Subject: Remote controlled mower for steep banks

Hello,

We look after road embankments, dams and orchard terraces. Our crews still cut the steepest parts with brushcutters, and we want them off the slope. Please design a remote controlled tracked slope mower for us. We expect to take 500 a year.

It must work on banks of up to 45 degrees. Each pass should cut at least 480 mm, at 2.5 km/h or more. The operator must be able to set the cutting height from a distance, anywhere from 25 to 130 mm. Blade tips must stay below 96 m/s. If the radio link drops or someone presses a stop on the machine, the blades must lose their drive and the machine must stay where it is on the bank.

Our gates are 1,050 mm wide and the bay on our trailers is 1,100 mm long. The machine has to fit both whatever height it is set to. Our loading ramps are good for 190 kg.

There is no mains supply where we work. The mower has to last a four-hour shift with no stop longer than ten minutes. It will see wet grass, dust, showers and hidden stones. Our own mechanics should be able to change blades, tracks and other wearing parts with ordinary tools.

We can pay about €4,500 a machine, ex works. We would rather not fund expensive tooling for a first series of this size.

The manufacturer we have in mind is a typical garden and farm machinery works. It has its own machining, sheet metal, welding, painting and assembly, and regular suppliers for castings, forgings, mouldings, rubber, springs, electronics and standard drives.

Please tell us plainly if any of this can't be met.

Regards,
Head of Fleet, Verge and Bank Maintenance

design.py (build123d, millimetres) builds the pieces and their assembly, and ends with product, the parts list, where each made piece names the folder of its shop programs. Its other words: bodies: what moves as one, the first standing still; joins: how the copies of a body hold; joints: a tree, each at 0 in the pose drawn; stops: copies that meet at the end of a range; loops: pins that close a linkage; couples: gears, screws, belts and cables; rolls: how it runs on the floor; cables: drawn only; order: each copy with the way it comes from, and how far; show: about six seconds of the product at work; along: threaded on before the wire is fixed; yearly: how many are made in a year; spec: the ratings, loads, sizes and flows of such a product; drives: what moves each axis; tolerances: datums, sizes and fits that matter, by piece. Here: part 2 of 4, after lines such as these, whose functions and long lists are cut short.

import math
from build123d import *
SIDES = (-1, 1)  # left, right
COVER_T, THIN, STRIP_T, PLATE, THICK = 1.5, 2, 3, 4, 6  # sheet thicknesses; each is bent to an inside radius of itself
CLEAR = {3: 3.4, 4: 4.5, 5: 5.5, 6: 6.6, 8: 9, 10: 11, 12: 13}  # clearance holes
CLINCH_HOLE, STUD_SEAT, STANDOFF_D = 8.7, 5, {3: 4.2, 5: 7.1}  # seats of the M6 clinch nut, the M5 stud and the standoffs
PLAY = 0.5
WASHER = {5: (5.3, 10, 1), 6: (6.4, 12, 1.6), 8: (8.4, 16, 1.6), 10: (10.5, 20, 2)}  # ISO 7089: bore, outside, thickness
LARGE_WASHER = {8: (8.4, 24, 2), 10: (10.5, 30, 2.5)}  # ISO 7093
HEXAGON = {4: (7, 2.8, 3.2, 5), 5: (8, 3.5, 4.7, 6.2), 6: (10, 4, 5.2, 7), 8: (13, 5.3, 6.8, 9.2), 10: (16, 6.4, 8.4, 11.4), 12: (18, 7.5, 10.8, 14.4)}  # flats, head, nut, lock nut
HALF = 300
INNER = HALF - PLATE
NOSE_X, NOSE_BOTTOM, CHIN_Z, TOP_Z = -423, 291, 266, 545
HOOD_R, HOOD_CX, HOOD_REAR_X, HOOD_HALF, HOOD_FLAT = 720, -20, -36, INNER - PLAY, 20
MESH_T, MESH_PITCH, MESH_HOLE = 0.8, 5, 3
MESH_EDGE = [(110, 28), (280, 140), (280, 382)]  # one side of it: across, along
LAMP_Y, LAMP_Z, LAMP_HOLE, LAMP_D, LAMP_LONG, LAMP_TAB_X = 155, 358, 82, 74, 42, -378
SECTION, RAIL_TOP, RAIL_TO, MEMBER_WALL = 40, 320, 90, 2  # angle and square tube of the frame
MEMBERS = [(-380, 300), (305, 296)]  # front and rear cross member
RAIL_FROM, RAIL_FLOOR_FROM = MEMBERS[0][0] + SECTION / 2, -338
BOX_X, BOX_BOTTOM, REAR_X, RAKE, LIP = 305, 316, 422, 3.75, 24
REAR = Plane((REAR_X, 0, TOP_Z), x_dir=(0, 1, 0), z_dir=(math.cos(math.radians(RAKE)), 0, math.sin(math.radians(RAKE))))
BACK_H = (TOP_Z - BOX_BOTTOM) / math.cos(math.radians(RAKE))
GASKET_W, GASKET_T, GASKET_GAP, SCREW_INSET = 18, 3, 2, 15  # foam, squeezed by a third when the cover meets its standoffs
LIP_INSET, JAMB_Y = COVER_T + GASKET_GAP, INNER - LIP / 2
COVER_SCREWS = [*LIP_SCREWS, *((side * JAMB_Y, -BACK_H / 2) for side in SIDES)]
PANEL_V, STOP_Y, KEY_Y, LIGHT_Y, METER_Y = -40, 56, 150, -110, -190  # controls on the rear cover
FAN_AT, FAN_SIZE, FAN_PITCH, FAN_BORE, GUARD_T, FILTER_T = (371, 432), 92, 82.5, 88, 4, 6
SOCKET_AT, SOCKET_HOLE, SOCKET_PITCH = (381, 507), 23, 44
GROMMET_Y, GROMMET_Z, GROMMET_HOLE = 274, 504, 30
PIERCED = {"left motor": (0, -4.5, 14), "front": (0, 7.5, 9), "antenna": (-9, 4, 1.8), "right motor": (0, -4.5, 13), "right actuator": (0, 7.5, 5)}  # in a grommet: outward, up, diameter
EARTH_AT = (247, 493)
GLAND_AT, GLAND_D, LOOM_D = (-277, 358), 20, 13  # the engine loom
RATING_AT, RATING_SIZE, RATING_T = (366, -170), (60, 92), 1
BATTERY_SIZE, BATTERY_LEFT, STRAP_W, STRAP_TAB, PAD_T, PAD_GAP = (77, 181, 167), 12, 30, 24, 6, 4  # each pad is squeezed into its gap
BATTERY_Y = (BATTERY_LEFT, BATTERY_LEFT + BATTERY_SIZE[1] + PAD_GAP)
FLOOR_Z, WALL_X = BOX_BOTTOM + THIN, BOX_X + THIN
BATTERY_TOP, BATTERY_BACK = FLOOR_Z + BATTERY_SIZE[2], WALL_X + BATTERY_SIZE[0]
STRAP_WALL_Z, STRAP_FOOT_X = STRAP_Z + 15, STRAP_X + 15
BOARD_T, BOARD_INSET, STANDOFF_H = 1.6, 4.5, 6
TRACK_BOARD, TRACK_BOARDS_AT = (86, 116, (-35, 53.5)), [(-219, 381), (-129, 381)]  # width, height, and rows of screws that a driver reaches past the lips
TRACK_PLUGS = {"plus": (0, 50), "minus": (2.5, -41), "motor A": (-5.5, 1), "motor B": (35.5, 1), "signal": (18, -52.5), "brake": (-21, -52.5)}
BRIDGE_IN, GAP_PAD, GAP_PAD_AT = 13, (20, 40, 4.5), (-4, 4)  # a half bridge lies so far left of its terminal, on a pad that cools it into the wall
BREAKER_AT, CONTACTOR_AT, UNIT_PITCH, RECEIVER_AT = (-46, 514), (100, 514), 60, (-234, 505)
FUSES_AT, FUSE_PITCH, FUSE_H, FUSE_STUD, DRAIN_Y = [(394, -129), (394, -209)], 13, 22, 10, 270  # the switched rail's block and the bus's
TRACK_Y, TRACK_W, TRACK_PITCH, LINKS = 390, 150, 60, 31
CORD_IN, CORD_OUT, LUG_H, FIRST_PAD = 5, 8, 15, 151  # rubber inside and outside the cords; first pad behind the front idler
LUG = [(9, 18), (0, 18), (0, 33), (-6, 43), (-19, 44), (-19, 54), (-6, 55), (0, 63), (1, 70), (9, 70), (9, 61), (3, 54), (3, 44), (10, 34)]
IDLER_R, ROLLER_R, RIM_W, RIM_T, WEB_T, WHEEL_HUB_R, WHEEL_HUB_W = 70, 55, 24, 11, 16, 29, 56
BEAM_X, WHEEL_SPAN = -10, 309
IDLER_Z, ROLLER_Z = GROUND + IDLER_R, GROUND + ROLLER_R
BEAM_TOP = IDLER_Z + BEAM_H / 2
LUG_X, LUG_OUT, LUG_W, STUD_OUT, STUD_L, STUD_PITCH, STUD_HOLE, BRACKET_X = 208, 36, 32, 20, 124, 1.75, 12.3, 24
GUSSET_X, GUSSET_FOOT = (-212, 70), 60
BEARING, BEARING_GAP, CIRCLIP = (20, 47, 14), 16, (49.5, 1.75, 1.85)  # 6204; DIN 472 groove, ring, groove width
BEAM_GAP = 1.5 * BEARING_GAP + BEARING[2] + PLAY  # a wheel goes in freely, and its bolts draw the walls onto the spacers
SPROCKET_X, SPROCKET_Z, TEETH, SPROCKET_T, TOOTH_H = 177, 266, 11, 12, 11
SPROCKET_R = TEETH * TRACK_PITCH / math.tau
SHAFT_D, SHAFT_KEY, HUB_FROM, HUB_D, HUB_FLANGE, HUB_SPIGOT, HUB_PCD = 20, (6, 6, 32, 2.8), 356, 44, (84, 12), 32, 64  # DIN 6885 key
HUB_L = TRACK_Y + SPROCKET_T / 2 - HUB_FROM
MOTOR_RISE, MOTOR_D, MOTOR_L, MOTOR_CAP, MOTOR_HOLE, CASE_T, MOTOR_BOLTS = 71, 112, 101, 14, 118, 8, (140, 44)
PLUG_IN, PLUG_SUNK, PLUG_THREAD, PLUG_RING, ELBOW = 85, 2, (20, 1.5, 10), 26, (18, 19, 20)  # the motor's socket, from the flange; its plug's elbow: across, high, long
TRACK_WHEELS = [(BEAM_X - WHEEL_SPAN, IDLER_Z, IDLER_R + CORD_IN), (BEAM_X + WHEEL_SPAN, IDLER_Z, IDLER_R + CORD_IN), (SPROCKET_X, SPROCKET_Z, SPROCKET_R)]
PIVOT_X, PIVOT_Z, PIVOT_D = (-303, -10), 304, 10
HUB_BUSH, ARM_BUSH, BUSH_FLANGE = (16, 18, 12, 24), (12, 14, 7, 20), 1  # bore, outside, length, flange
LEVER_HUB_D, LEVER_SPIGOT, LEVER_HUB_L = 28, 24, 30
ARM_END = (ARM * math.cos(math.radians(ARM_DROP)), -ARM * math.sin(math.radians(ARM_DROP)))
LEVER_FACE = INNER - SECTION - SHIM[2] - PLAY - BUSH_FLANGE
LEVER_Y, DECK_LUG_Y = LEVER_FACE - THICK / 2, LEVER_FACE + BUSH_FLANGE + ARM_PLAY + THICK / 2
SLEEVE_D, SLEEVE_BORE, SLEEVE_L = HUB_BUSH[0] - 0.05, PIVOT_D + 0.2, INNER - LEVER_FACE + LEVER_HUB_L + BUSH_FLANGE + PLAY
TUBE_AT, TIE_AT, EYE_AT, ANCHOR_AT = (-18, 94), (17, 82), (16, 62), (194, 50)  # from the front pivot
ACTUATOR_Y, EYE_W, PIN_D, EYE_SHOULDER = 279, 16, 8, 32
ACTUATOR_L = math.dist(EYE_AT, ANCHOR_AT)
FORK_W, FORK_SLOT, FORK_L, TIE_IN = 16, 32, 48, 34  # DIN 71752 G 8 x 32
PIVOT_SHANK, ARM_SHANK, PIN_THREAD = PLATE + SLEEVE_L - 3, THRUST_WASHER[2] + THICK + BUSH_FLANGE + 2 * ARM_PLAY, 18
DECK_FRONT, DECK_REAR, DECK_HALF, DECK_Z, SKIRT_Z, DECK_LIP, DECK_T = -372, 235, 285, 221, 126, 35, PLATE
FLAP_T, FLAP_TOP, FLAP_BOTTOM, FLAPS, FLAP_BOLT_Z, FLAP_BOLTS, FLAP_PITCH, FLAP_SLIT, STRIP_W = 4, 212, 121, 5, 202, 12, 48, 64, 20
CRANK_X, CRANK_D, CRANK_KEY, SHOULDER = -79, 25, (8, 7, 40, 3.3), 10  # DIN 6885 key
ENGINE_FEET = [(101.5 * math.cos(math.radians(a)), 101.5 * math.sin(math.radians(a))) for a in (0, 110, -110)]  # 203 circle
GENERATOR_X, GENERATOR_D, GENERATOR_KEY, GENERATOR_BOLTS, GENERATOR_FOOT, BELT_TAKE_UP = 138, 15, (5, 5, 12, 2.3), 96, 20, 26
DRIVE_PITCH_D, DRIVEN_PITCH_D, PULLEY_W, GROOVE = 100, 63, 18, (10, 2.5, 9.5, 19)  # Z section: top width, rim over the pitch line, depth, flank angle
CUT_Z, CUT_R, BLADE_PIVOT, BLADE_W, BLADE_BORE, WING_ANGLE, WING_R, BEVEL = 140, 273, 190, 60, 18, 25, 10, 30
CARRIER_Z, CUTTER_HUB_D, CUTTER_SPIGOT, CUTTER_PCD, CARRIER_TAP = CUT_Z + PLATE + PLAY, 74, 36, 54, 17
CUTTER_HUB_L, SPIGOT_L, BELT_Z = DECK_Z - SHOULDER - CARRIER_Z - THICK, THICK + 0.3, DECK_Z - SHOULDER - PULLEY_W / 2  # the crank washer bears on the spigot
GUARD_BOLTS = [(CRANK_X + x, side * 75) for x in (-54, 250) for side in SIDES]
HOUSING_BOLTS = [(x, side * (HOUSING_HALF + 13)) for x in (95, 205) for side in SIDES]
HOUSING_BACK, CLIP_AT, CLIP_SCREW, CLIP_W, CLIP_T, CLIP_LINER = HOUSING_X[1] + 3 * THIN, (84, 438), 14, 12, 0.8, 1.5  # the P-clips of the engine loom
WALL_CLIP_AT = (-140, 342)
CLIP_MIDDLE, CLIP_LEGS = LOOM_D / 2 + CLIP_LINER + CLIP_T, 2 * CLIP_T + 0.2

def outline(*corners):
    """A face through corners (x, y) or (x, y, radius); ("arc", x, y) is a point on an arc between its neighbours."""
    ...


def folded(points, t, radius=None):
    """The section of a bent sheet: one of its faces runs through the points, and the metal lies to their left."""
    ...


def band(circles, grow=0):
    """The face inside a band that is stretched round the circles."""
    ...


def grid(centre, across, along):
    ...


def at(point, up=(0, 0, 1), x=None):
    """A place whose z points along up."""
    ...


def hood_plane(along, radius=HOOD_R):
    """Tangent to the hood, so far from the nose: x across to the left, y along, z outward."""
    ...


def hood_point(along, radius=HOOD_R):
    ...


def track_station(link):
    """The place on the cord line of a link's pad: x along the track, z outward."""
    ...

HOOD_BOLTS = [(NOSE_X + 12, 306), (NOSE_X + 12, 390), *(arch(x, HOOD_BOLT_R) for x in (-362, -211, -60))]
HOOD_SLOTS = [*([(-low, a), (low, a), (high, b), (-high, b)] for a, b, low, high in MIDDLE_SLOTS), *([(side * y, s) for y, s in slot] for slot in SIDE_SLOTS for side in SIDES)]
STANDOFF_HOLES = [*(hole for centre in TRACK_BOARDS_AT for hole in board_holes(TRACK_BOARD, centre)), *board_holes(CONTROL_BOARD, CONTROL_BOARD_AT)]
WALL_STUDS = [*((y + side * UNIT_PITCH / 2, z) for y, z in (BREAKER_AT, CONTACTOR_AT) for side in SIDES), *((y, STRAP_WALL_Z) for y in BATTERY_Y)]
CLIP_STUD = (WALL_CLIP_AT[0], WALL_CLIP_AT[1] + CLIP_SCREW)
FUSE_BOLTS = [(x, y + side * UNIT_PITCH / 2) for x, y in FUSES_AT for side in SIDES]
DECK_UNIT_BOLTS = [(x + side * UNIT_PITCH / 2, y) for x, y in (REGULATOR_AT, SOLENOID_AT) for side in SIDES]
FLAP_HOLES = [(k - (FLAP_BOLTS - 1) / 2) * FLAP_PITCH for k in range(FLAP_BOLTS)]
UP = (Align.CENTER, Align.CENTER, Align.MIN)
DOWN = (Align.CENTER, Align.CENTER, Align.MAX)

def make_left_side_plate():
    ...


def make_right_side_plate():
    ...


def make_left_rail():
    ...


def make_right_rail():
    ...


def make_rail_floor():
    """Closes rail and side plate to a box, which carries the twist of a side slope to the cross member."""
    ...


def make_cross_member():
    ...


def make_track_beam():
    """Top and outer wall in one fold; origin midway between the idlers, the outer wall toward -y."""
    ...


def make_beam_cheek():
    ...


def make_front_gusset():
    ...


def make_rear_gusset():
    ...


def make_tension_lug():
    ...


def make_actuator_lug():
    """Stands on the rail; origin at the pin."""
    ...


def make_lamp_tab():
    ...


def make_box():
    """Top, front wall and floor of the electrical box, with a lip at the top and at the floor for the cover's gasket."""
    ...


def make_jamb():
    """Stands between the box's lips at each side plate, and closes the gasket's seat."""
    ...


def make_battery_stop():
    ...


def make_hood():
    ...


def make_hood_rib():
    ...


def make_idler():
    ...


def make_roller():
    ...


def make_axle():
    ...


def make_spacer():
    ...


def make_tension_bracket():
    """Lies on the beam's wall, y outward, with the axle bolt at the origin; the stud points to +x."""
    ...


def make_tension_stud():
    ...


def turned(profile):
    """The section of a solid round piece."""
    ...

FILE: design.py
def make_blade_carrier():
    with BuildPart() as carrier:
        with BuildSketch():
            for end in SIDES:
                add(band([(0, 0, 46), (end * BLADE_PIVOT, 0, 24)]))
            Circle(CUTTER_SPIGOT / 2 + 0.15, mode=Mode.SUBTRACT)
            with PolarLocations(CUTTER_PCD / 2, 2, 90):
                Circle(CLEAR[8] / 2 - 0.25, mode=Mode.SUBTRACT)
            with PolarLocations(BLADE_PIVOT, 2):
                Circle(6.15, mode=Mode.SUBTRACT)
        extrude(amount=THICK)
    return carrier.part


BLADE_TIP, BLADE_LAND = math.floor(math.sqrt(CUT_R**2 - (BLADE_W / 2) ** 2)) - BLADE_PIVOT, 0.4


def make_blade():
    """Pivot at the origin, the ground edge toward -y, the wing raised behind it."""
    edge, wing_from, wing_at = -BLADE_W / 2, 38, 10
    rise = math.radians(WING_ANGLE)
    with BuildPart() as blade:
        with BuildSketch():
            add(outline((0, 22), ("arc", -22, 0), (0, -22), (22, edge), (BLADE_TIP, edge), (BLADE_TIP, wing_at - 6), (wing_from - 8, wing_at - 6, 3), (20, 22, 6)))
            Circle(BLADE_BORE / 2 + 0.2, mode=Mode.SUBTRACT)
        extrude(amount=PLATE)
        with BuildSketch(Plane.YZ.offset(wing_from)):
            add(folded([(0, 0), (wing_at, 0), (wing_at + 24 * math.cos(rise), 24 * math.sin(rise))], PLATE, WING_R))
        extrude(amount=BLADE_TIP - wing_from)
        with BuildSketch(Plane.YZ):
            add(outline((edge, BLADE_LAND), (edge + PLATE / math.tan(math.radians(BEVEL)), BLADE_LAND + PLATE), (edge, BLADE_LAND + PLATE)))
        extrude(amount=BLADE_TIP, mode=Mode.SUBTRACT)
    return blade.part


# ---------------------------------------------------------------- bought units

def mesh_holes():
    """The openings (across, along) that lie under the hood's slots."""
    def within(point, polygon):
        turn = math.copysign(1, sum(a[0] * b[1] - b[0] * a[1] for a, b in zip(polygon, [*polygon[1:], polygon[0]])))
        return all(turn * ((b[0] - a[0]) * (point[1] - a[1]) - (b[1] - a[1]) * (point[0] - a[0])) >= -PLAY * math.dist(a, b) for a, b in zip(polygon, [*polygon[1:], polygon[0]]))

    spots = [(k * MESH_PITCH, row * MESH_PITCH) for row in range(MESH_EDGE[-1][1] // MESH_PITCH) for k in range(-HALF // MESH_PITCH, HALF // MESH_PITCH)]
    return [p for p in spots if any(within(p, slot) for slot in HOOD_SLOTS)]


def make_mesh():
    """One piece off the roll, which takes the hood's curve as it is laid in."""
    under, first, last = HOOD_R - THIN, MESH_EDGE[0][1], MESH_EDGE[-1][1]
    middle = (first + last) / 2
    with BuildPart() as sheet:
        with BuildSketch(Plane.XZ):
            add(outline(hood_point(first, under), ("arc", *hood_point(middle, under)), hood_point(last, under),
                        hood_point(last, under - MESH_T), ("arc", *hood_point(middle, under - MESH_T)), hood_point(first, under - MESH_T)))
        extrude(amount=HALF, both=True)
        with BuildSketch(hood_plane(middle)):
            add(outline(*[(side * y, s - middle) for side in SIDES for y, s in MESH_EDGE[::side]]))
        extrude(amount=-40, mode=Mode.INTERSECT)
        with Locations(*[Location(hood_plane(s, under)) * Pos(y, 0) for y, s in mesh_holes()]):
            Box(MESH_HOLE, MESH_HOLE, 4 * MESH_T, mode=Mode.SUBTRACT)
    return sheet.part


def make_track():
    """Rubber track 150 x 60 x 31 as it lies on the wheels."""
    with BuildPart() as lug:
        with BuildSketch(Plane.XY.offset(CORD_OUT + LUG_H + 0.5)):
            add(outline(*LUG))
        with BuildSketch(Plane.XY.offset(CORD_OUT - 4)):
            spread = [(7, -5), (-8, -5), (-8, -3), (-4, -7), (-6, -7), (-6, 7), (-4, 7), (-8, 3), (-7, 3), (7, 3), (7, -2), (8, -2), (8, 2), (7, 2)]
            add(outline(*[(x + dx, y + dy) for (x, y), (dx, dy) in zip(LUG, spread)]))
        loft(ruled=True)
    with BuildPart() as horn:
        with BuildSketch(Plane.XY.offset(1 - CORD_IN)):
            with Locations((0, RIM_W / 2 + 9)):
                Rectangle(26, 14)
        with BuildSketch(Plane.XY.offset(-CORD_IN - 20)):
            with Locations((0, RIM_W / 2 + 9)):
                Rectangle(10, 7)
        loft(ruled=True)
    with BuildPart() as pad:
        with Locations((0, 0, CORD_OUT - 3)):
            Box(36, 22, 5.5, align=UP)
        with BuildSketch(Plane.XY.offset(CORD_OUT + 2.5)):
            for turn in SIDES:
                Rectangle(24, 2.5, rotation=turn * 35)
        extrude(amount=-1, mode=Mode.SUBTRACT)
        with Locations((0, 0, CORD_OUT)):
            Box(1, TRACK_W - 4, 1)  # the mould's seam
    pads, bars = [track_station(k) for k in range(LINKS)], [track_station(k + 0.5) for k in range(LINKS)]
    with BuildPart() as track:
        with BuildSketch(Plane.XZ):
            add(band(TRACK_WHEELS, CORD_OUT))
            add(band(TRACK_WHEELS, -CORD_IN), mode=Mode.SUBTRACT)
        extrude(amount=TRACK_W / 2, both=True)
        with BuildSketch(Plane.XZ):
            add(band(TRACK_WHEELS, CORD_OUT + 1))
            add(band(TRACK_WHEELS), mode=Mode.SUBTRACT)
        extrude(amount=12.5, both=True)  # the raised middle band
        add([*(place * Rot(0, 0, turn) * part for place in bars for turn in (0, 180) for part in (lug.part, horn.part)), *(place * pad.part for place in pads)])
        with Locations(*[place * Pos(0, 0, CORD_OUT - 1.5) for place in pads]):
            Box(30, SPROCKET_T + 4, 18, align=DOWN, mode=Mode.SUBTRACT)  # pockets for the sprocket's teeth
        with BuildSketch(Plane.XZ):
            add(band(TRACK_WHEELS, CORD_OUT + LUG_H))
        extrude(amount=TRACK_W, both=True, mode=Mode.INTERSECT)
    return track.part


def make_gear_case():
    """Output axis on z, the flange on z = 0; the motor stands MOTOR_RISE toward +y."""
    nose = HUB_FROM - HALF - 4
    with BuildPart() as case:
        with BuildSketch():
            add(band([(0, 0, 84), (0, MOTOR_RISE, 64)]))
            with Locations(*grid((0, 0), *MOTOR_BOLTS)):
                Circle(CLEAR[8] / 2, mode=Mode.SUBTRACT)
        extrude(amount=CASE_T)
        chamfer(case.faces().sort_by(Axis.Z)[-1].outer_wire().edges(), 2)
        with BuildSketch():
            add(band([(0, 0, 60), (0, MOTOR_RISE, 22)]))
        extrude(amount=nose - 8)
        fillet(case.faces().sort_by(Axis.Z)[-1].edges(), 6)
        Cylinder(30, nose, align=UP)
        with Locations((0, MOTOR_RISE, CASE_T)):
            with PolarLocations(53, 3, 30, 180):
                Cylinder(4, 3, align=DOWN, mode=Mode.SUBTRACT)  # the motor's tie screws
        with Locations((0, 0, 10)):
            Cylinder(12.55, nose, align=UP, mode=Mode.SUBTRACT)
    return case.part


MOTOR_SOCKET = at((0, MOTOR_RISE + MOTOR_D / 2 - PLUG_SUNK, -PLUG_IN), (0, 1, 0))


def make_drive_motor():
    """Its socket, for motor and brake, is sunk in the can and passes the side plate's hole with it."""
    with BuildPart() as motor:
        with Locations((0, MOTOR_RISE)):
            Cylinder(MOTOR_D / 2, MOTOR_L, align=DOWN)
        with Locations(MOTOR_SOCKET):
            Cylinder(PLUG_RING / 2 + PLAY, 2 * PLUG_SUNK, align=UP, mode=Mode.SUBTRACT)
            Cylinder(PLUG_THREAD[0] / 2, PLUG_THREAD[2] + 2, align=DOWN, mode=Mode.SUBTRACT)
    return motor.part


def make_motor_plug():
    """A keyed elbow plug, seated on z = 0 by its screw ring; the loom leaves toward +x."""
    d, high, long = ELBOW
    with BuildPart() as plug:  # ring, insert and shell in one
        Cylinder(PLUG_THREAD[0] / 2, PLUG_THREAD[2], align=DOWN)
        chamfer(plug.edges().sort_by(Axis.Z)[0], 0.8)
        Cylinder(PLUG_RING / 2, 8, align=UP)
        with BuildSketch(Plane.XY.offset(8)):
            RectangleRounded(d, d, 4)
        extrude(amount=high + d / 2 - 8)
        fillet(plug.edges().group_by(Axis.Z)[-1], 3)
        with Locations(at((0, 0, high), (1, 0, 0))):
            Cylinder(d / 2 - 1, long, align=UP)
    return plug.part


def make_motor_brake():
    with BuildPart() as cap:
        with Locations((0, MOTOR_RISE, -MOTOR_L)):
            Cylinder(MOTOR_D / 2 + 2, MOTOR_CAP, align=DOWN)
            Cylinder(22, MOTOR_CAP + 4, align=DOWN)
        chamfer(cap.edges().filter_by(GeomType.CIRCLE).group_by(Axis.Z)[1].sort_by(SortBy.RADIUS)[-1], 2)
    return cap.part


def key_seat(d, key, length):
    """The floor of the keyway in the middle of a shaft end, x along the shaft."""
    return at((d / 2 + key[3] - 0.3 - key[1], 0, length / 2), (1, 0, 0), (0, 0, 1))


def keyed_shaft(d, length, key, shoulder_d, inside, bolt):
    """A shaft end from its shoulder on z = 0, with a keyway toward +x and a tapped end."""
    with BuildPart() as shaft:
        Cylinder(d / 2 - 0.01, length, align=UP)
        chamfer(shaft.edges().sort_by(Axis.Z)[-1], 0.8)
        Cylinder(shoulder_d / 2, inside, align=DOWN)
        with BuildSketch(key_seat(d, key, length)):
            SlotOverall(key[2], key[0])
        extrude(amount=d, mode=Mode.SUBTRACT)
        with Locations((0, 0, length)):
            Cylinder(bolt / 2, min(length, 2.6 * bolt), align=DOWN, mode=Mode.SUBTRACT)
    return shaft.part


def parallel_key(key):
    width, height, length, _ = key
    with BuildPart() as piece:
        with BuildSketch():
            SlotOverall(length, width)
        extrude(amount=height)
        chamfer(piece.edges().group_by(Axis.Z)[0] + piece.edges().group_by(Axis.Z)[-1], 0.3)
    return piece.part


DRIVE_END, CRANK_END, GENERATOR_END = HUB_L - 2, CUTTER_HUB_L - 2, PULLEY_W - 1  # lengths of the shaft ends
CRANK_BOLT = 9.525  # 3/8-24 UNF


def make_drive_shaft():
    return keyed_shaft(SHAFT_D, DRIVE_END, SHAFT_KEY, 25, HUB_FROM - HALF - 10, 8)


def make_crankshaft():
    return keyed_shaft(CRANK_D, CRANK_END, CRANK_KEY, 32, SHOULDER + 120, CRANK_BOLT)


def make_generator_rotor():
    return keyed_shaft(GENERATOR_D, GENERATOR_END, GENERATOR_KEY, 20, SHOULDER + 100, 6)


def make_engine_block():
    """Crankcase, finned cylinder, head and carburettor of a vertical-shaft single; origin on the crank at the mounting face."""
    with BuildPart() as block:
        Cylinder(84, 40, align=UP)
        Cylinder(30, SHOULDER - 2, align=DOWN)
        for foot in ENGINE_FEET:
            with BuildSketch():
                add(band([(0, 0, 30), (*foot, 13)]))
            extrude(amount=24)
        with BuildSketch(Plane.XY.offset(24)):
            RectangleRounded(190, 172, 55)
        extrude(amount=116)
        with BuildSketch(Plane.YZ.offset(-90)):
            with Locations((0, 68)):
                RectangleRounded(74, 74, 20)
        extrude(amount=-135)
        with BuildSketch(*[Plane.YZ.offset(-104 - 11 * k) for k in range(10)]):
            with Locations((0, 70)):
                RectangleRounded(108, 104, 16)
        extrude(amount=-3)
        with BuildSketch(Plane.YZ.offset(-222)):
            with Locations((0, 66)):
                RectangleRounded(86, 84, 12)
        extrude(amount=-6)
        with BuildSketch(Plane.YZ.offset(-228)):
            with Locations((0, 66)):
                RectangleRounded(66, 70, 16)
        extrude(amount=-20, taper=-8)  # valve cover
        with BuildSketch(Plane.XZ):
            with Locations((-170, 78)):
                Circle(18)
        extrude(amount=92, both=True)  # carburettor and exhaust port
        with Locations(at((40, 72, 60), (0, 0.35, 1))):
            Cylinder(10, 150, align=UP)  # oil filler
        with Locations(*ENGINE_FEET):
            Cylinder(4, 22, align=UP, mode=Mode.SUBTRACT)
        with Locations((0, 0, 120)):
            Cylinder(16.05, 140, align=DOWN, mode=Mode.SUBTRACT)
        with Locations((0, 0, 140)):
            Box(400, 400, 100, align=UP, mode=Mode.SUBTRACT)
    return block.part


def make_engine_cowl():
    """Fan cowl with the recoil starter and its handle, and the tank behind."""
    with BuildPart() as cowl:
        for z, r, nose, nose_r in ((140, 126, -122, 60), (180, 131, -115, 60), (215, 125, -95, 56), (238, 108, -58, 52), (250, 82, -34, 52)):
            with BuildSketch(Plane.XY.offset(z)):
                add(band([(0, 0, r), (nose, 0, nose_r)]))
        loft(ruled=True)
        with Locations((0, 0, 250)):
            Cone(44, 40, 6, align=UP)
        with BuildSketch(Plane.XY.offset(250)):
            with PolarLocations(62, 24):
                SlotOverall(26, 6)
        extrude(amount=-6, mode=Mode.SUBTRACT)  # air intake
        with BuildSketch(Plane.XY.offset(140)):
            with Locations((102, -8)):
                RectangleRounded(92, 216, 34)
        extrude(amount=92, taper=3)
        with Locations((108, -68, 230)):
            Cylinder(20, 16, align=UP)
            with Locations((0, 0, 16)):
                Cylinder(30, 22, align=UP)  # fuel cap
        with Locations(at((72, 88, 215), (0.55, 0.5, 0.67))):
            Cylinder(8, 70, align=UP)
            with Locations((0, 0, 70)):
                Box(72, 18, 16)  # pull handle
    return cowl.part


def make_air_filter():
    with BuildPart() as box:
        with Locations((-135, -92, 38)):
            Box(118, 92, 100, align=(Align.CENTER, Align.MAX, Align.MIN))
        fillet(box.edges(), 12)
        with Locations((-135, -166, 88)):
            Box(122, 6, 102)  # the lid's seam
    return box.part


def make_muffler():
    with BuildPart() as can:
        with Locations((-140, 92, 30)):
            Box(110, 76, 106, align=(Align.CENTER, Align.MIN, Align.MIN))
        fillet(can.edges(), 10)
        with BuildSketch(Plane.YZ.offset(-195)):
            with Locations((130, 83)):
                with GridLocations(0, 11, 1, 7):
                    SlotOverall(46, 5)
        extrude(amount=4, mode=Mode.SUBTRACT)  # heat shield
    return can.part


def make_starter():
    with BuildPart() as starter:
        with Locations((-22, 118, 140)):
            Cylinder(28, 104, align=DOWN)
            with Locations((0, 0, -84)):
                Cylinder(3, 40, rotation=(-90, 0, 0), align=UP)  # terminal
    return starter.part


def make_generator():
    with BuildPart() as body:
        with BuildSketch():
            RectangleRounded(GENERATOR_BOLTS + 24, GENERATOR_BOLTS + 24, 12)
        extrude(amount=GENERATOR_FOOT)
        with BuildSketch(Plane.XY.offset(GENERATOR_FOOT)):
            Circle(52)
            with PolarLocations(52, 24):
                Rectangle(12, 4)
        extrude(amount=90)
        Cylinder(46, 124, align=UP)
        with Locations(*grid((0, 0), GENERATOR_BOLTS, GENERATOR_BOLTS)):
            Cylinder(CLEAR[8] / 2, GENERATOR_FOOT, align=UP, mode=Mode.SUBTRACT)
            Cylinder(6, 2, align=UP, mode=Mode.SUBTRACT)
        Cylinder(10.05, 100, align=UP, mode=Mode.SUBTRACT)
    return body.part


def make_belt():
    width, over, _, flank = GROOVE
    wheels, foot = [(0, 0, DRIVE_PITCH_D / 2), (GENERATOR_X - CRANK_X, 0, DRIVEN_PITCH_D / 2)], width / 2 - 6 * math.tan(math.radians(flank))
    with BuildPart() as belt:
        with BuildSketch():
            add(band(wheels, over))
        extrude(amount=width / 2, both=True)
        for z, grow in ((-width / 2, over), (-foot, over - 6), (foot, over - 6), (width / 2, over)):
            with BuildSketch(Plane.XY.offset(z)):
                add(band(wheels, grow - 0.001))
        loft(ruled=True, mode=Mode.SUBTRACT)
    return belt.part


ROD_D, ACTUATOR_NOSE, ACTUATOR_MOTOR = 20, 122, 38


def make_actuator():
    """Rear eye at the origin, the rod along +x, the motor above the tube."""
    with BuildPart() as case:
        with BuildSketch(Plane.XZ):
            add(outline((12, -9), (12, 9), (0, 9), ("arc", -9, 0), (0, -9)))
            Circle(PIN_D / 2 + 0.05, mode=Mode.SUBTRACT)
        extrude(amount=EYE_W / 2, both=True)
        with BuildSketch(Plane.YZ.offset(12)):
            with Locations((0, ACTUATOR_MOTOR / 2)):
                SlotCenterToCenter(ACTUATOR_MOTOR, 40, rotation=90)
        extrude(amount=22)
        with BuildSketch(Plane.YZ.offset(34)):
            RectangleRounded(30, 32, 11)
        extrude(amount=ACTUATOR_NOSE - 46)
        with BuildSketch(Plane.YZ.offset(34)):
            with Locations((0, ACTUATOR_MOTOR)):
                Circle(19)
        extrude(amount=68)
        with Locations(at((102, 0, ACTUATOR_MOTOR), (1, 0, 0))):
            Cone(17, 15, 2, align=UP)
            Cylinder(6, 4, align=UP)
        with BuildSketch(*[Plane.YZ.offset(x) for x in (39, 44, 97)]):
            with Locations((0, ACTUATOR_MOTOR)):
                Circle(20)
                Circle(18.4, mode=Mode.SUBTRACT)
        extrude(amount=0.8, mode=Mode.SUBTRACT)  # seams of the motor's end caps
        with BuildSketch(Plane.YZ.offset(26)):
            with Locations((0, ACTUATOR_MOTOR / 2)):
                SlotCenterToCenter(ACTUATOR_MOTOR, 42, rotation=90)
                SlotCenterToCenter(ACTUATOR_MOTOR, 38.8, rotation=90, mode=Mode.SUBTRACT)
        extrude(amount=0.8, mode=Mode.SUBTRACT)  # the gear housing's joint
        with Locations((41, 0, 14)):
            Box(12, 32, 12)  # the tube's clamp
        with Locations(*[at((41, side * 16, 14), (0, side, 0)) for side in SIDES]):
            Cylinder(3, 1.5, align=UP)  # its screw
        with Locations(at((20, 0, 0), (1, 0, 0))):
            Cylinder(ROD_D / 2 + 0.05, ACTUATOR_NOSE, align=UP, mode=Mode.SUBTRACT)
    return case.part


def make_actuator_wiper():
    with BuildPart() as cap:
        with BuildSketch(Plane.YZ.offset(ACTUATOR_NOSE - 12)):
            RectangleRounded(30, 32, 11)
            Circle(ROD_D / 2 + 0.05, mode=Mode.SUBTRACT)
        extrude(amount=12)
    return cap.part


def make_actuator_rod():
    with BuildPart() as rod:
        with BuildSketch(Plane.YZ.offset(ACTUATOR_L + 10)):
            Circle(ROD_D / 2)
        extrude(amount=-126)
        with Locations(*[(ACTUATOR_L, side * (EYE_W / 2 + 5), 0) for side in SIDES]):
            Box(32, 10, 30, mode=Mode.SUBTRACT)
        with Locations(at((ACTUATOR_L, 0, 0), (0, 1, 0))):
            Cylinder(PIN_D / 2 + 0.05, 30, mode=Mode.SUBTRACT)
    return rod.part


def make_fork():
    """DIN 71752 G 8 x 32; the pin at the origin, the rod toward +x."""
    with BuildPart() as fork:
        with BuildSketch(Plane.XZ):
            with Locations((-10, 0)):
                RectangleRounded(FORK_SLOT + 16, FORK_W, 4, align=(Align.MIN, Align.CENTER))
            Circle(PIN_D / 2 + 0.05, mode=Mode.SUBTRACT)
        extrude(amount=FORK_W / 2, both=True)
        with Locations(at((FORK_SLOT, 0, 0), (1, 0, 0))):
            Cylinder(7, FORK_L - FORK_SLOT, align=UP)
            Cylinder(4, FORK_L - FORK_SLOT, align=UP, mode=Mode.SUBTRACT)
            Box(PIN_D, 20, 50, align=DOWN, mode=Mode.SUBTRACT)
    return fork.part


def clevis_pin(grip):
    with BuildPart() as pin:
        Cylinder(PIN_D / 2, grip + 3, align=DOWN)
        chamfer(pin.edges().sort_by(Axis.Z)[0], 0.5)
        Cylinder(6, 3, align=UP)
        with Locations((0, 0, -grip - 0.2)):
            Cylinder(PIN_D, 0.95, align=DOWN, mode=Mode.SUBTRACT)
        Cylinder(3.5, grip + 2, align=DOWN)
    return pin.part


def make_e_clip():
    with BuildPart() as clip:
        with BuildSketch():
            Circle(7)
            Circle(3.5, mode=Mode.SUBTRACT)
            Rectangle(7, 5.9, align=(Align.MIN, Align.CENTER), mode=Mode.SUBTRACT)
        extrude(amount=0.9)
    return clip.part


def flanged_bush(bore, outside, length, flange):
    with BuildPart() as bush:
        Cylinder(outside / 2 + 0.04, length - BUSH_FLANGE, align=DOWN)
        chamfer(bush.edges().sort_by(Axis.Z)[0], 0.5)
        Cylinder(flange / 2, BUSH_FLANGE, align=UP)
        Hole(bore / 2 + 0.02)
    return bush.part


def make_clinch_stud():
    """Pressed into the sheet, flush with its far face on z = 0."""
    with BuildPart() as stud:
        Cylinder(STUD_SEAT / 2, 14, align=UP)
        chamfer(stud.edges().sort_by(Axis.Z)[-1], 0.6)
    return stud.part


def make_battery_pad():
    with BuildPart() as pad:
        Box(BATTERY_SIZE[0] - 8, STRAP_W, PAD_T, align=UP)
    return pad.part


def make_gap_pad():
    with BuildPart() as pad:
        Box(*GAP_PAD, align=UP)
    return pad.part


def make_gasket():
    """Four lengths of strip on the back of the cover, butted and punched for the standoffs."""
    width, height = 2 * JAMB_Y, BACK_H - 2 * SCREW_INSET + 2
    with BuildPart() as gasket:
        with BuildSketch(Plane.XY.offset(-COVER_T)):
            with Locations((0, -BACK_H / 2)):
                Rectangle(width + GASKET_W, height + GASKET_W)
                Rectangle(width - GASKET_W, height - GASKET_W, mode=Mode.SUBTRACT)
            with Locations(*COVER_SCREWS):
                Circle(4, mode=Mode.SUBTRACT)
        extrude(amount=-GASKET_T)
    return gasket.part


def make_lamp_body():
    """The back on z = 0 with an M8 stud; the light leaves toward +z."""
    with BuildPart() as body:
        with BuildSketch(Plane.XZ):
            add(turned([(4, -17), (4, 0), (20, 0), (LAMP_D / 2, 18), (LAMP_D / 2, LAMP_LONG - 12)]))
        revolve(axis=Axis.Z)
    return body.part


def make_lamp_reflector():
    with BuildPart() as reflector:
        with Locations((0, 0, LAMP_LONG - 12)):
            Cylinder(LAMP_D / 2, 9, align=UP)
        with Locations((0, 0, LAMP_LONG - 3)):
            Cone(3, 9, 7, align=DOWN, mode=Mode.SUBTRACT)
            with PolarLocations(21, 6):
                Cone(3, 10, 7, align=DOWN, mode=Mode.SUBTRACT)
    return reflector.part


def make_lamp_lens():
    with BuildPart() as lens:
        with Locations((0, 0, LAMP_LONG - 3)):
            Cylinder(LAMP_D / 2, 3, align=UP)
        fillet(lens.edges().sort_by(Axis.Z)[-1], 2)
    return lens.part


def make_battery():
    with BuildPart() as battery:
        Box(*BATTERY_SIZE, align=(Align.MIN, Align.CENTER, Align.MIN))
        fillet(battery.edges(), 3)
        with Locations(*[(BATTERY_SIZE[0] - 14, side * 78, BATTERY_SIZE[2]) for side in SIDES]):
            Box(30, 28, 14, align=DOWN, mode=Mode.SUBTRACT)
            with Locations((0, 0, -1)):
                Box(12, 12, 14, align=DOWN)  # terminals
    return battery.part


def make_fan():
    """Outlet side on z = 25."""
    with BuildPart() as fan:
        with BuildSketch():
            RectangleRounded(FAN_SIZE, FAN_SIZE, 5)
            with Locations(*grid((0, 0), FAN_PITCH, FAN_PITCH)):
                Circle(2.15, mode=Mode.SUBTRACT)
        extrude(amount=25)
        Hole(FAN_BORE / 2)
        with Locations((0, 0, 22)):
            Box(FAN_BORE + 1, 4, 3, align=UP)
            Box(4, FAN_BORE + 1, 3, align=UP)
        with Locations((0, 0, 2)):
            Cylinder(18.5, 23, align=UP)
        with Locations((0, 0, 11)):
            with PolarLocations(29, 7):
                Box(25, 18, 1.2, rotation=(40, 0, 0))
    return fan.part


def make_fan_filter():
    with BuildPart() as guard:
        with BuildSketch():
            RectangleRounded(FAN_SIZE + 3, FAN_SIZE + 3, 5)
            with Locations(*grid((0, 0), FAN_PITCH, FAN_PITCH)):
                Circle(CLEAR[4] / 2, mode=Mode.SUBTRACT)
            with GridLocations(0, 4, 1, 18):
                Rectangle(72, 1.6, mode=Mode.SUBTRACT)  # the filter gauze's pores
        extrude(amount=GUARD_T)
        with BuildSketch(Plane.XY.offset(GUARD_T)):
            RectangleRounded(76, 76, 4)
        extrude(amount=-1.5, mode=Mode.SUBTRACT)
    return guard.part


def make_outlet_filter():
    with BuildPart() as frame:
        with BuildSketch():
            RectangleRounded(FAN_SIZE + 3, FAN_SIZE + 3, 5)
            with Locations(*grid((0, 0), FAN_PITCH, FAN_PITCH)):
                Circle(2, mode=Mode.SUBTRACT)  # M4
            with GridLocations(0, 4, 1, 18):
                Rectangle(72, 1.6, mode=Mode.SUBTRACT)  # the mat's pores
        extrude(amount=FILTER_T)
        Cylinder(FAN_BORE / 2, FILTER_T / 2, align=UP, mode=Mode.SUBTRACT)
    return frame.part


def make_charge_socket():
    with BuildPart() as socket:
        with BuildSketch():
            for end in SIDES:
                add(band([(0, 0, 16), (end * SOCKET_PITCH / 2, 0, 6.5)]))
            with GridLocations(SOCKET_PITCH, 0, 2, 1):
                Circle(CLEAR[4] / 2, mode=Mode.SUBTRACT)
        extrude(amount=GUARD_T)
        with BuildSketch():
            RectangleRounded(30, 27, 5)
        extrude(amount=10)  # flap
        with Locations((0, 14, 8)):
            Cylinder(3.5, 28, rotation=(0, 90, 0))  # its hinge
        Cylinder(SOCKET_HOLE / 2 - 0.3, 24, align=DOWN)
    return socket.part


def grommet(side, *looms):
    """A blind grommet whose skin is pierced to grip each loom; y is up."""
    with BuildPart() as rubber:
        with Locations((0, 0, 1.1), (0, 0, -THIN - 1.1)):
            Cylinder(18.5, 2.2)
        fillet(rubber.edges(), 0.9)
        Cylinder(GROMMET_HOLE / 2, THIN, align=DOWN)
        with Locations((0, 0, 1)):
            Cylinder(12.5, 3 * THIN, align=DOWN, mode=Mode.SUBTRACT)
        for out, up, d in (PIERCED[name] for name in looms):
            with Locations((-side * out, up)):
                Hole(d / 2)
    return rubber.part


def make_left_grommet():
    return grommet(-1, "left motor", "front", "antenna")


def make_right_grommet():
    return grommet(1, "right motor", "right actuator")


def make_gland():
    """On the wall's face; the entry thread points to -z."""
    with BuildPart() as gland:  # body, seal and dome nut in one
        with BuildSketch(Plane.XZ):
            add(turned([(GLAND_D / 2, -8), (GLAND_D / 2, 0), (12.5, 0), (12.5, 1), (12, 1), (12, 27, 4.5), (LOOM_D / 2 + 0.5, 27)]))
        revolve(axis=Axis.Z)
        for z, height in ((1, 5.5), (7.5, 10)):
            with BuildSketch(Plane.XY.offset(z)):
                RegularPolygon(12.5, 6, major_radius=False)
            extrude(amount=height)
        Hole(LOOM_D / 2)
    return gland.part


def make_gland_nut():
    with BuildPart() as nut:
        with BuildSketch(Plane.XY.offset(-THIN)):
            RegularPolygon(13, 6, major_radius=False)
            Circle(GLAND_D / 2, mode=Mode.SUBTRACT)
        extrude(amount=-6)
    return nut.part

def make_clip_band():
    """Closed, its lower leg on z = 0; the loom runs along y and the screw stands toward +x."""
    r, bend = CLIP_MIDDLE - CLIP_T / 2, 1.5 + CLIP_T / 2
    upper, end = CLIP_LEGS - CLIP_T / 2, CLIP_SCREW + 6
    fall = math.degrees(math.asin((CLIP_MIDDLE - upper - bend) / (r + bend)))
    knee = (r + bend) * math.cos(math.radians(fall))
    with BuildPart() as clip:
        with BuildLine(Plane.XZ) as path:
            Line((end, CLIP_T / 2), (0, CLIP_T / 2))
            CenterArc((0, CLIP_MIDDLE), r, -90, -270 - fall)
            CenterArc((knee, upper + bend), bend, 180 - fall, 90 + fall)
            Line((knee, upper), (end, upper))
        with BuildSketch(Plane((end, 0, CLIP_T / 2), (0, 1, 0), (-1, 0, 0))):
            Rectangle(CLIP_W, CLIP_T)
        sweep(path=path.line)
        with Locations((CLIP_SCREW, 0)):
            Cylinder(2.65, 10, mode=Mode.SUBTRACT)
        fillet(clip.edges().filter_by(Axis.Z).group_by(Axis.X)[-1], 0.4 * CLIP_W)
    return clip.part


def make_clip_liner():
    with BuildPart() as liner:
        with BuildSketch(Plane.YZ) as channel:
            with Locations((0, CLIP_LINER / 2)):
                Rectangle(CLIP_W + 2.4, 2 * CLIP_T + CLIP_LINER)
            with Locations((0, CLIP_T / 2)):
                Rectangle(CLIP_W + 0.1, CLIP_T + 0.1, mode=Mode.SUBTRACT)
            with Locations((0, -0.5)):
                Rectangle(CLIP_W - 4, 1.2, mode=Mode.SUBTRACT)
        extrude(amount=6.21)
        revolve(channel.sketch, axis=Axis((0, 0, CLIP_MIDDLE), (0, 1, 0)), revolution_arc=290)
        split(bisect_by=Plane.XY)
    return liner.part


def panel_switch(key):
    """A 22 mm panel switch, its collar on z = 0: a mushroom stop button, or a lock with its key."""
    with BuildPart() as switch:
        Cylinder(14.75, 11, align=UP)
        Cylinder(11, 20, align=DOWN)
        if key:
            Box(2.5, 20, 36, align=UP)
        else:
            Cylinder(9, 22, align=UP)
            with Locations((0, 0, 20)):
                Cylinder(20, 19, align=UP)
            fillet(switch.edges().sort_by(Axis.Z)[-1], 8)
    return switch.part


def make_switch_contacts():
    """The fixing ring and contact blocks that go on from behind."""
    with BuildPart() as contacts:
        with Locations((0, 0, -COVER_T)):
            Cylinder(14.5, 20 - COVER_T, align=DOWN)
            Cylinder(11, 20 - COVER_T, align=DOWN, mode=Mode.SUBTRACT)
        with Locations((0, 0, -20)):
            Box(38, 22, 26, align=DOWN)
    return contacts.part


def snap_in(cut, depth, rocker):
    """A switch or meter that snaps into a square cut-out."""
    with BuildPart() as unit:
        Box(cut[0] + 3, cut[1] + 3, 2, align=UP)
        Box(cut[0] - 0.2, cut[1] - 0.2, depth, align=DOWN)
        with BuildSketch(Plane.YZ):
            for side in SIDES:
                add(outline((side * (cut[1] / 2 - 0.2), -COVER_T), (side * (cut[1] / 2 + 0.5), -COVER_T), (side * (cut[1] / 2 - 0.2), -COVER_T - 6)))
        extrude(amount=3, both=True)
        with Locations((0, 0, 2)):
            if rocker:
                Box(cut[0] - 3, cut[1] - 4, 4, rotation=(12, 0, 0))
            else:
                Box(cut[0] - 8, cut[1] - 8, 1, mode=Mode.SUBTRACT)
    return unit.part


def footed_unit(width, height, studs, round_body=False):
    """A breaker, contactor, solenoid or regulator on a foot with two M5 holes."""
    with BuildPart() as unit:
        with BuildSketch():
            RectangleRounded(UNIT_PITCH + 14, width, 5)
            with GridLocations(UNIT_PITCH, 0, 2, 1):
                Circle(CLEAR[5] / 2, mode=Mode.SUBTRACT)
        extrude(amount=PLATE)
        if round_body:
            Cylinder(width / 2 - 0.5, height, align=UP)
        else:
            Box(UNIT_PITCH - 18, width, height, align=UP)
        with Locations((0, 0, height)):
            if studs:
                with GridLocations(22, 0, 2, 1):
                    Cylinder(3, 12, align=UP)
            else:
                with GridLocations(6, 0, 6, 1):
                    Box(3, width, 12, align=DOWN, mode=Mode.SUBTRACT)  # fins
    return unit.part


def make_fuse_block():
    """Three fuses in a row along x, on a common bar with an inlet stud toward -y; their outlets lie toward +y."""
    with BuildPart() as block:
        with BuildSketch():
            RectangleRounded(UNIT_PITCH + 14, 40, 5)
            with GridLocations(UNIT_PITCH, 0, 2, 1):
                Circle(CLEAR[5] / 2, mode=Mode.SUBTRACT)
        extrude(amount=PLATE)
        Box(UNIT_PITCH - 18, 40, FUSE_H, align=UP)
        with BuildSketch(Plane.XY.offset(FUSE_H)):
            with Locations((0, -14)):
                Rectangle(2 * FUSE_PITCH + 12, 10)  # the common bar
            with GridLocations(FUSE_PITCH, 0, 3, 1):
                Rectangle(10, 20)
        extrude(amount=3)
        with Locations((0, -14, FUSE_H), *[(k * FUSE_PITCH, 14, FUSE_H) for k in (-1, 0, 1)]):
            Cylinder(2.5, FUSE_STUD, align=UP)
    return block.part


def make_receiver():
    with BuildPart() as receiver:
        Box(46, 20, 14, align=UP)
        fillet(receiver.edges().filter_by(Axis.Z), 2)
    return receiver.part


# ---------------------------------------------------------------- standard parts

def hex_bolt(d, length, flats=None, head=None):
    with BuildPart() as bolt:
        flats, head = flats or HEXAGON[d][0], head or HEXAGON[d][1]
        with BuildSketch():
            RegularPolygon(flats / 2, 6, major_radius=False)
        extrude(amount=head)
        with BuildSketch(Plane.XZ):
            add(turned([(flats * 0.6, 0), (flats * 0.6, head - flats * 0.07), (flats * 0.48, head)]))
        revolve(axis=Axis.Z, mode=Mode.INTERSECT)
        Cylinder(d / 2, length, align=DOWN)
    return bolt.part


def make_blade_bolt():
    """M12 with a shoulder for the blade."""
    with BuildPart() as bolt:
        add(hex_bolt(12, 28, 27, 6))
        Cylinder(BLADE_BORE / 2, PLATE + PLAY, align=DOWN)
    return bolt.part


def make_eye_bolt():
    """Its nut seats on the shoulder, so the ears aren't squeezed, and ears and rod eye bear on plain steel."""
    with BuildPart() as bolt:
        add(hex_bolt(6, EYE_SHOULDER + 8, *HEXAGON[8][:2]))
        Cylinder(PIN_D / 2 - 0.01, EYE_SHOULDER, align=DOWN)
        chamfer(bolt.edges().filter_by(GeomType.CIRCLE).filter_by_position(Axis.Z, -EYE_SHOULDER - 0.1, 0.1 - EYE_SHOULDER).sort_by(SortBy.RADIUS)[-1], 0.3)
    return bolt.part


def make_carriage_bolt():
    """DIN 603 M8 x 40."""
    with BuildPart() as bolt:
        with BuildSketch(Plane.XZ):
            add(outline((0, 0), (10, 0), ("arc", 5.5, 3.3), (0, 4.5)))
        revolve(axis=Axis.Z)
        Box(8, 8, 5, align=DOWN)
        Cylinder(3.6, 18, align=DOWN)
        with Locations((0, 0, -18)):
            Cylinder(4, 22, align=DOWN)
    return bolt.part


def hex_nut(d, locking=False):
    flats, _, height, tall = HEXAGON[d]
    with BuildPart() as nut:
        with BuildSketch():
            RegularPolygon(flats / 2, 6, major_radius=False)
        extrude(amount=height)
        if locking:
            with Locations((0, 0, height)):
                Cone(0.47 * flats, 0.4 * flats, tall - height, align=UP)
        Hole(d / 2)
    return nut.part


def pan_screw(d, length):
    head_d, head_h = {3: (5.6, 2.4), 4: (8, 3.1), 5: (9.5, 3.7)}[d]
    with BuildPart() as screw:
        Cylinder(head_d / 2, head_h, align=UP)
        fillet(screw.edges().sort_by(Axis.Z)[-1], 0.55 * head_h)
        with Locations((0, 0, head_h)):
            Box(0.9 * d, 0.2 * d, head_h, mode=Mode.SUBTRACT)
            Box(0.2 * d, 0.9 * d, head_h, mode=Mode.SUBTRACT)
        Cylinder(d / 2, length, align=DOWN)
    return screw.part


def make_flap_screw():
    """M5 x 20, its captive washer on z = 0."""
    _, outside, thickness = WASHER[5]
    with BuildPart() as screw:
        with Locations((0, 0, thickness)):
            add(pan_screw(5, 20))
        Cylinder(outside / 2 + 1, thickness, align=UP)
    return screw.part


def ring(bore, outside, height):
    with BuildPart() as piece:
        Cylinder(outside / 2, height, align=UP)
        Hole(bore / 2)
    return piece.part


def make_clinch_nut():
    with BuildPart() as nut:
        Cylinder(5.5, 4, align=UP)
        Cylinder(CLINCH_HOLE / 2, 0.9, align=DOWN)
        Hole(3)
    return nut.part


def make_circlip():
    with BuildPart() as clip:
        with BuildSketch():
            Circle(CIRCLIP[0] / 2)
            with Locations((0, -0.9)):
                Circle(CIRCLIP[0] / 2 - 3.5, mode=Mode.SUBTRACT)
            Rectangle(7.3, CIRCLIP[0], align=(Align.CENTER, Align.MAX), mode=Mode.SUBTRACT)
        extrude(amount=CIRCLIP[1])
    return clip.part


def make_rivet():
    grip = THIN + RATING_T
    with BuildPart() as rivet:
        with BuildSketch(Plane.XZ):
            add(outline((0, -grip - 1.8), ("arc", 1.6, -grip - 1.3), (2.6, -grip), (1.5, -grip), (1.5, 0), (2.6, 0), ("arc", 1.6, 1.3), (0, 1.8)))
        revolve(axis=Axis.Z)
    return rivet.part


# ---------------------------------------------------------------- places of the copies

X, Y, Z = Vector(1, 0, 0), Vector(0, 1, 0), Vector(0, 0, 1)
BOTH = tuple(zip(SIDES, ("left", "right")))


def across(x, y, z, side):
    """On one side of the machine, y from the middle, with z pointing outward."""
    return at((x, side * y, z), (0, side, 0), (-side, 0, 0))


def under(places, depth):
    """The far side of what a bolt goes through, facing the other way."""
    return [p * Pos(0, 0, -depth) * Rot(180, 0, 0) for p in places]


def over(places, height):
    return [p * Pos(0, 0, height) for p in places]


def on_wall(y, z, x=WALL_X):
    return at((x, y, z), (1, 0, 0))


def on_cover(y, v=PANEL_V):
    return Location(REAR) * Pos(y, v)


def half_turn(side):
    return Rot(0, 0, 90 + 90 * side)


ENDS = [(side, end) for side in SIDES for end in SIDES]  # left front, left rear, right front, right rear
END_NAMES = [f"{name} {end}" for _, name in BOTH for end in ("front", "rear")]
WHEELS = [*(across(BEAM_X + end * WHEEL_SPAN, TRACK_Y, IDLER_Z, side) for side, end in ENDS), *(across(BEAM_X, TRACK_Y, ROLLER_Z, side) for side in SIDES)]
WHEEL_FACES = [w * Rot(turn, 0, 0) for w in WHEELS for turn in (0, 180)]
BEARINGS, CIRCLIPS = over(WHEEL_FACES, BEARING_GAP / 2), over(WHEEL_FACES, BEARING_GAP / 2 + BEARING[2] + 0.05)
SPACERS = [w * Pos(0, 0, k * (BEARING_GAP + BEARING[2])) for w in WHEELS for k in (0, 1, -1)]
AXLE_WASHERS = [f * Pos(0, 0, BEAM_GAP + PLATE * (2 if k < 8 else 1)) for k, f in enumerate(WHEEL_FACES)]
TENSIONERS = [(end, side * (TRACK_Y + face * (BEAM_GAP + PLATE)), side * face) for side, end in ENDS for face in (1, -1)]  # end, wall, its outward way
BRACKETS = [at((BEAM_X + end * WHEEL_SPAN, y, IDLER_Z), (0, 0, -end * out), (-end, 0, 0)) for end, y, out in TENSIONERS]
STUDS = [b * at((BRACKET_X - PLATE, STUD_OUT, 0), (1, 0, 0)) for b in BRACKETS]
TENSION_LUGS = [at((BEAM_X + end * LUG_X, y, IDLER_Z), (0, 0, 1), (out, 0, 0)) for end, y, out in TENSIONERS]
TENSION_NUTS = [at((BEAM_X + end * (LUG_X + face * THICK / 2), y + out * STUD_OUT, IDLER_Z), (end * face, 0, 0), (0, 0, 1)) for end, y, out in TENSIONERS for face in (1, -1)]

DRIVES = [across(SPROCKET_X, HALF, SPROCKET_Z, side) for side in SIDES]
TOP_PAD = min((track_station(k).position - Vector(SPROCKET_X, 0, SPROCKET_Z) for k in range(LINKS)), key=lambda v: (v - Vector(30, 0, SPROCKET_R)).length)
SHAFTS = [d * Pos(0, 0, HUB_FROM - HALF) * Rot(0, 0, math.degrees(math.atan2(TOP_PAD.Z, -side * TOP_PAD.X))) for side, d in zip(SIDES, DRIVES)]
MOTOR_PLUGS = [d * MOTOR_SOCKET * Rot(0, 0, turn) for d, turn in zip(DRIVES, (0, -90))]
MOTOR_BOLT_AT = [d * Pos(x, y, CASE_T) for d in DRIVES for x, y in grid((0, 0), *MOTOR_BOLTS)]
SPROCKET_BOLTS = [s * Rot(0, 0, 90 * k) * Pos(HUB_PCD / 2, 0, HUB_L) for s in SHAFTS for k in range(4)]

PIVOTS = [(x, side) for x in PIVOT_X for side in SIDES]  # front left, front right, rear left, rear right
ARM_ENDS = [(x + ARM_END[0], side) for x, side in PIVOTS]
ARM_Z, TIE_Z = PIVOT_Z + ARM_END[1], PIVOT_Z + TIE_AT[1]
HUBS, ARM_BUSHES = [across(x, LEVER_FACE, PIVOT_Z, side) for x, side in PIVOTS], [across(x, LEVER_FACE, ARM_Z, side) for x, side in ARM_ENDS]
HUB_BUSHES = [*HUBS, *under(HUBS, LEVER_HUB_L)]
PIVOT_BOLTS = [across(x, HALF, PIVOT_Z, side) for x, side in PIVOTS]
PIVOT_WASHERS = under(PIVOT_BOLTS, PLATE + SLEEVE_L)
ARM_PINS = under([across(x, DECK_LUG_Y - THICK / 2, ARM_Z, side) for x, side in ARM_ENDS], ARM_SHANK)
FORKS = [at((x + TIE_AT[0], side * LEVER_Y, TIE_Z), (0, 0, 1), (1 if x == PIVOT_X[0] else -1, 0, 0)) for x, side in PIVOTS]
FORK_PINS = under([across(x + TIE_AT[0], LEVER_Y, TIE_Z, side) for x, side in PIVOTS], FORK_W / 2)
ANCHOR_X, ANCHOR_Z = PIVOT_X[0] + ANCHOR_AT[0], PIVOT_Z + ANCHOR_AT[1]
ROD_WAY = Vector(EYE_AT[0] - ANCHOR_AT[0], 0, EYE_AT[1] - ANCHOR_AT[1]).normalized()
ACTUATORS = [at((ANCHOR_X, side * ACTUATOR_Y, ANCHOR_Z), (ROD_WAY.Z, 0, -ROD_WAY.X), ROD_WAY) for side in SIDES]
CHEEK = EYE_W / 2 + PLAY
ANCHOR_GRIP = 2 * (CHEEK + PLATE)
ANCHOR_PINS = [across(ANCHOR_X, ACTUATOR_Y + ANCHOR_GRIP / 2, ANCHOR_Z, side) for side in SIDES]
EYE_WASHERS = [across(PIVOT_X[0] + EYE_AT[0], ACTUATOR_Y + CHEEK + THICK, PIVOT_Z + EYE_AT[1], side) for side in SIDES]
EYE_BOLTS = over(EYE_WASHERS, WASHER[8][2])

ENGINE, GENERATOR, DECK_UNDER = Pos(CRANK_X, 0, DECK_Z), Pos(GENERATOR_X, 0, DECK_Z), DECK_Z - DECK_T
CRANK, ROTOR = (p * Pos(0, 0, -SHOULDER) * Rot(180, 0, 0) for p in (ENGINE, GENERATOR))
CARRIER = Pos(CRANK_X, 0, CARRIER_Z)
BLADES = [Pos(CRANK_X, 0, CUT_Z) * Rot(0, 0, turn) * Pos(BLADE_PIVOT, 0) for turn in (0, 180)]
CARRIER_BOLTS = [at((CRANK_X, side * CUTTER_PCD / 2, CARRIER_Z), -Z) for side in SIDES]
CRANK_WASHER, PULLEY_WASHER = at((CRANK_X, 0, CARRIER_Z + THICK - SPIGOT_L), -Z), ROTOR * Pos(0, 0, PULLEY_W)
ENGINE_WASHERS = [at((CRANK_X + x, y, DECK_UNDER), -Z) for x, y in ENGINE_FEET]
CARRIAGE_BOLTS = [at((x, y, DECK_UNDER), -Z) for x, y in grid((GENERATOR_X, 0), GENERATOR_BOLTS, GENERATOR_BOLTS)]
GENERATOR_WASHERS = under(CARRIAGE_BOLTS, DECK_T + GENERATOR_FOOT)
FLAP_AT = [at((x, 0, FLAP_BOLT_Z), (end, 0, 0), (0, end, 0)) for x, end in ((DECK_FRONT, -1), (DECK_REAR, 1))]
FLAP_BOLT_AT = [f * Pos(y, 0, FLAP_T + STRIP_T) for f in FLAP_AT for y in FLAP_HOLES]
GUARD_BOLT_AT = [at((x, y, DECK_UNDER - THIN), -Z) for x, y in GUARD_BOLTS]
HOUSING_BOLT_AT = [Pos(x, y, DECK_Z + THIN) for x, y in HOUSING_BOLTS]
DECK_NUTS = [*under(GUARD_BOLT_AT, THIN + DECK_T), *under(HOUSING_BOLT_AT, THIN + DECK_T)]
DECK_UNIT_BOLT_AT = [Pos(x, y, DECK_Z + PLATE) for x, y in DECK_UNIT_BOLTS]
P_CLIPS = [at((HOUSING_BACK, *CLIP_AT), X, Z), at((BOX_X, *WALL_CLIP_AT), -X, Z)]
CLIP_BOLT, CLIP_NUT = (clip * Pos(CLIP_SCREW, 0, CLIP_LEGS) for clip in P_CLIPS)

HOOD_WASHERS = [across(x, HALF, z, side) for side in SIDES for x, z in HOOD_BOLTS]
LAMPS = [at((LAMP_TAB_X, side * LAMP_Y, LAMP_Z), -X) for side in SIDES]
FAN, SOCKET = across(FAN_AT[0], HALF, FAN_AT[1], -1), across(SOCKET_AT[0], HALF, SOCKET_AT[1], -1)
FAN_SCREWS = [FAN * Pos(x, y, GUARD_T) for x, y in grid((0, 0), FAN_PITCH, FAN_PITCH)]
OUTLET = across(FAN_AT[0], HALF, FAN_AT[1], 1)
OUTLET_SCREWS = [OUTLET * Pos(x, y) for x, y in grid((0, 0), FAN_PITCH, FAN_PITCH)]
SOCKET_SCREWS = [SOCKET * Pos(k * SOCKET_PITCH / 2, 0, GUARD_T) for k in SIDES]
GROMMETS, GLAND = [at((BOX_X, side * GROMMET_Y, GROMMET_Z), -X, -Y) for side in SIDES], at((BOX_X, *GLAND_AT), -X, Z)
STANDOFFS = [on_wall(y, z, BOX_X) for y, z in STANDOFF_HOLES]
BOARD_X = BOX_X + STANDOFF_H
CLINCH_STUDS = [*(on_wall(y, z, BOX_X) for y, z in WALL_STUDS), at((WALL_X, *CLIP_STUD), -X)]
EARTH_BOLT = at((BOX_X, *EARTH_AT), -X)
GAP_PADS = [on_wall(y + TRACK_PLUGS[name][0] - BRIDGE_IN + GAP_PAD_AT[0], z + GAP_PAD_AT[1]) for y, z in TRACK_BOARDS_AT for name in ("motor A", "motor B")]
FUSE_BLOCKS = [at((x, y, FLOOR_Z), Z, Y) for x, y in FUSES_AT]
FLOOR_BOLTS = [at((x, y, BOX_BOTTOM), -Z) for x, y in (*((STRAP_FOOT_X, y) for y in BATTERY_Y), *FUSE_BOLTS)]
BOX_NUTS = [*over(CLINCH_STUDS[:4], THIN + PLATE), *over(CLINCH_STUDS[4:6], 2 * THIN), CLIP_NUT, *under(FLOOR_BOLTS[:2], 2 * THIN), *under(FLOOR_BOLTS[2:], THIN + PLATE)]
PADS = [*(Pos(WALL_X + BATTERY_SIZE[0] / 2, y, BATTERY_TOP) for y in BATTERY_Y), *(at((BATTERY_BACK, y, FLOOR_Z + BATTERY_SIZE[2] / 2), X, Z) for y in BATTERY_Y),
        at((WALL_X + BATTERY_SIZE[0] / 2, BATTERY_Y[1] - BATTERY_SIZE[1] / 2, FLOOR_Z + BATTERY_SIZE[2] / 2), -Y, Z)]  # tops, backs, and one between the two
COVER_SCREW_AT = [on_cover(y, v) for y, v in COVER_SCREWS]
RATING = Pos(*RATING_AT, TOP_Z)

if __name__ == "__main__":
    def copies(piece, places):
        return [place * piece for place in places]

    assembly = Compound(children=[
        Pos(0, -HALF, 0) * make_left_side_plate(),  # Left side plate-1
        Pos(0, HALF, 0) * make_right_side_plate(),  # Right side plate-1
        Pos(0, SECTION - INNER, RAIL_TOP) * make_left_rail(),  # Left rail-1
        Pos(0, INNER - SECTION, RAIL_TOP) * make_right_rail(),  # Right rail-1
        *copies(make_rail_floor(), [Pos(RAIL_FLOOR_FROM, side * (INNER - (SECTION - PLATE) / 2), RAIL_TOP - SECTION) for side in SIDES]),  # Rail floor
        *copies(make_cross_member(), [Pos(x, 0, z) for x, z in MEMBERS]),  # Cross member
        Pos(0, 0, 0) * make_box(),  # Box-1
        *copies(make_jamb(), over(COVER_SCREW_AT[-2:], -LIP_INSET)),  # Jamb
        *copies(make_track_beam(), [Pos(BEAM_X, side * TRACK_Y, IDLER_Z) * half_turn(side) for side in SIDES]),  # Track beam
        *copies(make_beam_cheek(), [Pos(BEAM_X, side * (TRACK_Y - BEAM_GAP - PLATE / 2), IDLER_Z) for side in SIDES]),  # Beam cheek
        *copies(make_front_gusset(), [Pos(GUSSET_X[0], side * HALF, BEAM_TOP) * half_turn(-side) for side in SIDES]),  # Front gusset
        *copies(make_rear_gusset(), [Pos(GUSSET_X[1], side * HALF, BEAM_TOP) * half_turn(-side) for side in SIDES]),  # Rear gusset
        *copies(make_tension_lug(), TENSION_LUGS),  # Tension lug
        *copies(make_actuator_lug(), [Pos(ANCHOR_X, side * (ACTUATOR_Y + k * (CHEEK + PLATE / 2)), ANCHOR_Z) for side in SIDES for k in SIDES]),  # Actuator lug
        *copies(make_lamp_tab(), [Pos(LAMP_TAB_X, side * LAMP_Y, LAMP_Z) for side in SIDES]),  # Lamp tab
        *copies(make_battery_stop(), [Pos(WALL_X + BATTERY_SIZE[0] / 2, y + side * (BATTERY_SIZE[1] + PLATE) / 2, FLOOR_Z) for side, y in zip(SIDES, BATTERY_Y)]),  # Battery stop

        Pos(0, 0, 0) * make_hood(),  # Hood-1
        *copies(make_hood_rib(), [Pos(0, side * (HOOD_HALF - THICK / 2), 0) for side in SIDES]),  # Hood rib
        Pos(0, 0, 0) * make_mesh(),  # Mesh-1
        *copies(ring(*WASHER[6]), HOOD_WASHERS),  # Hood washer
        *copies(hex_bolt(6, 12), over(HOOD_WASHERS, WASHER[6][2])),  # Hood bolt
        *copies(make_lamp_body(), LAMPS),  # Lamp body
        *copies(make_lamp_reflector(), LAMPS),  # Lamp reflector
        *copies(make_lamp_lens(), LAMPS),  # Lamp lens
        *copies(hex_nut(8, True), under(LAMPS, PLATE)),  # Lamp nut

        *copies(make_idler(), WHEELS[:4]),  # Idler
        *copies(make_roller(), WHEELS[4:]),  # Roller
        *copies(make_axle(), WHEELS),  # Axle
        *copies(make_spacer(), SPACERS),  # Spacer
        *copies(ring(BEARING[0], 28.6, BEARING[2]), BEARINGS),  # Bearing inner ring
        *copies(ring(29, BEARING[1], BEARING[2]), BEARINGS),  # Bearing outer ring
        *copies(make_circlip(), CIRCLIPS),  # Circlip
        *copies(ring(*WASHER[10]), AXLE_WASHERS[:8]),  # Axle washer
        *copies(ring(*LARGE_WASHER[10]), AXLE_WASHERS[8:]),  # Roller washer
        *copies(hex_bolt(10, 25), [*over(AXLE_WASHERS[:8], WASHER[10][2]), *over(AXLE_WASHERS[8:], LARGE_WASHER[10][2])]),  # Axle bolt
        *copies(make_tension_bracket(), BRACKETS),  # Tension bracket
        *copies(make_tension_stud(), STUDS),  # Tension stud
        *copies(hex_nut(12), TENSION_NUTS),  # Tension nut
        *copies(make_track(), [Pos(0, side * TRACK_Y, 0) for side in SIDES]),  # Track
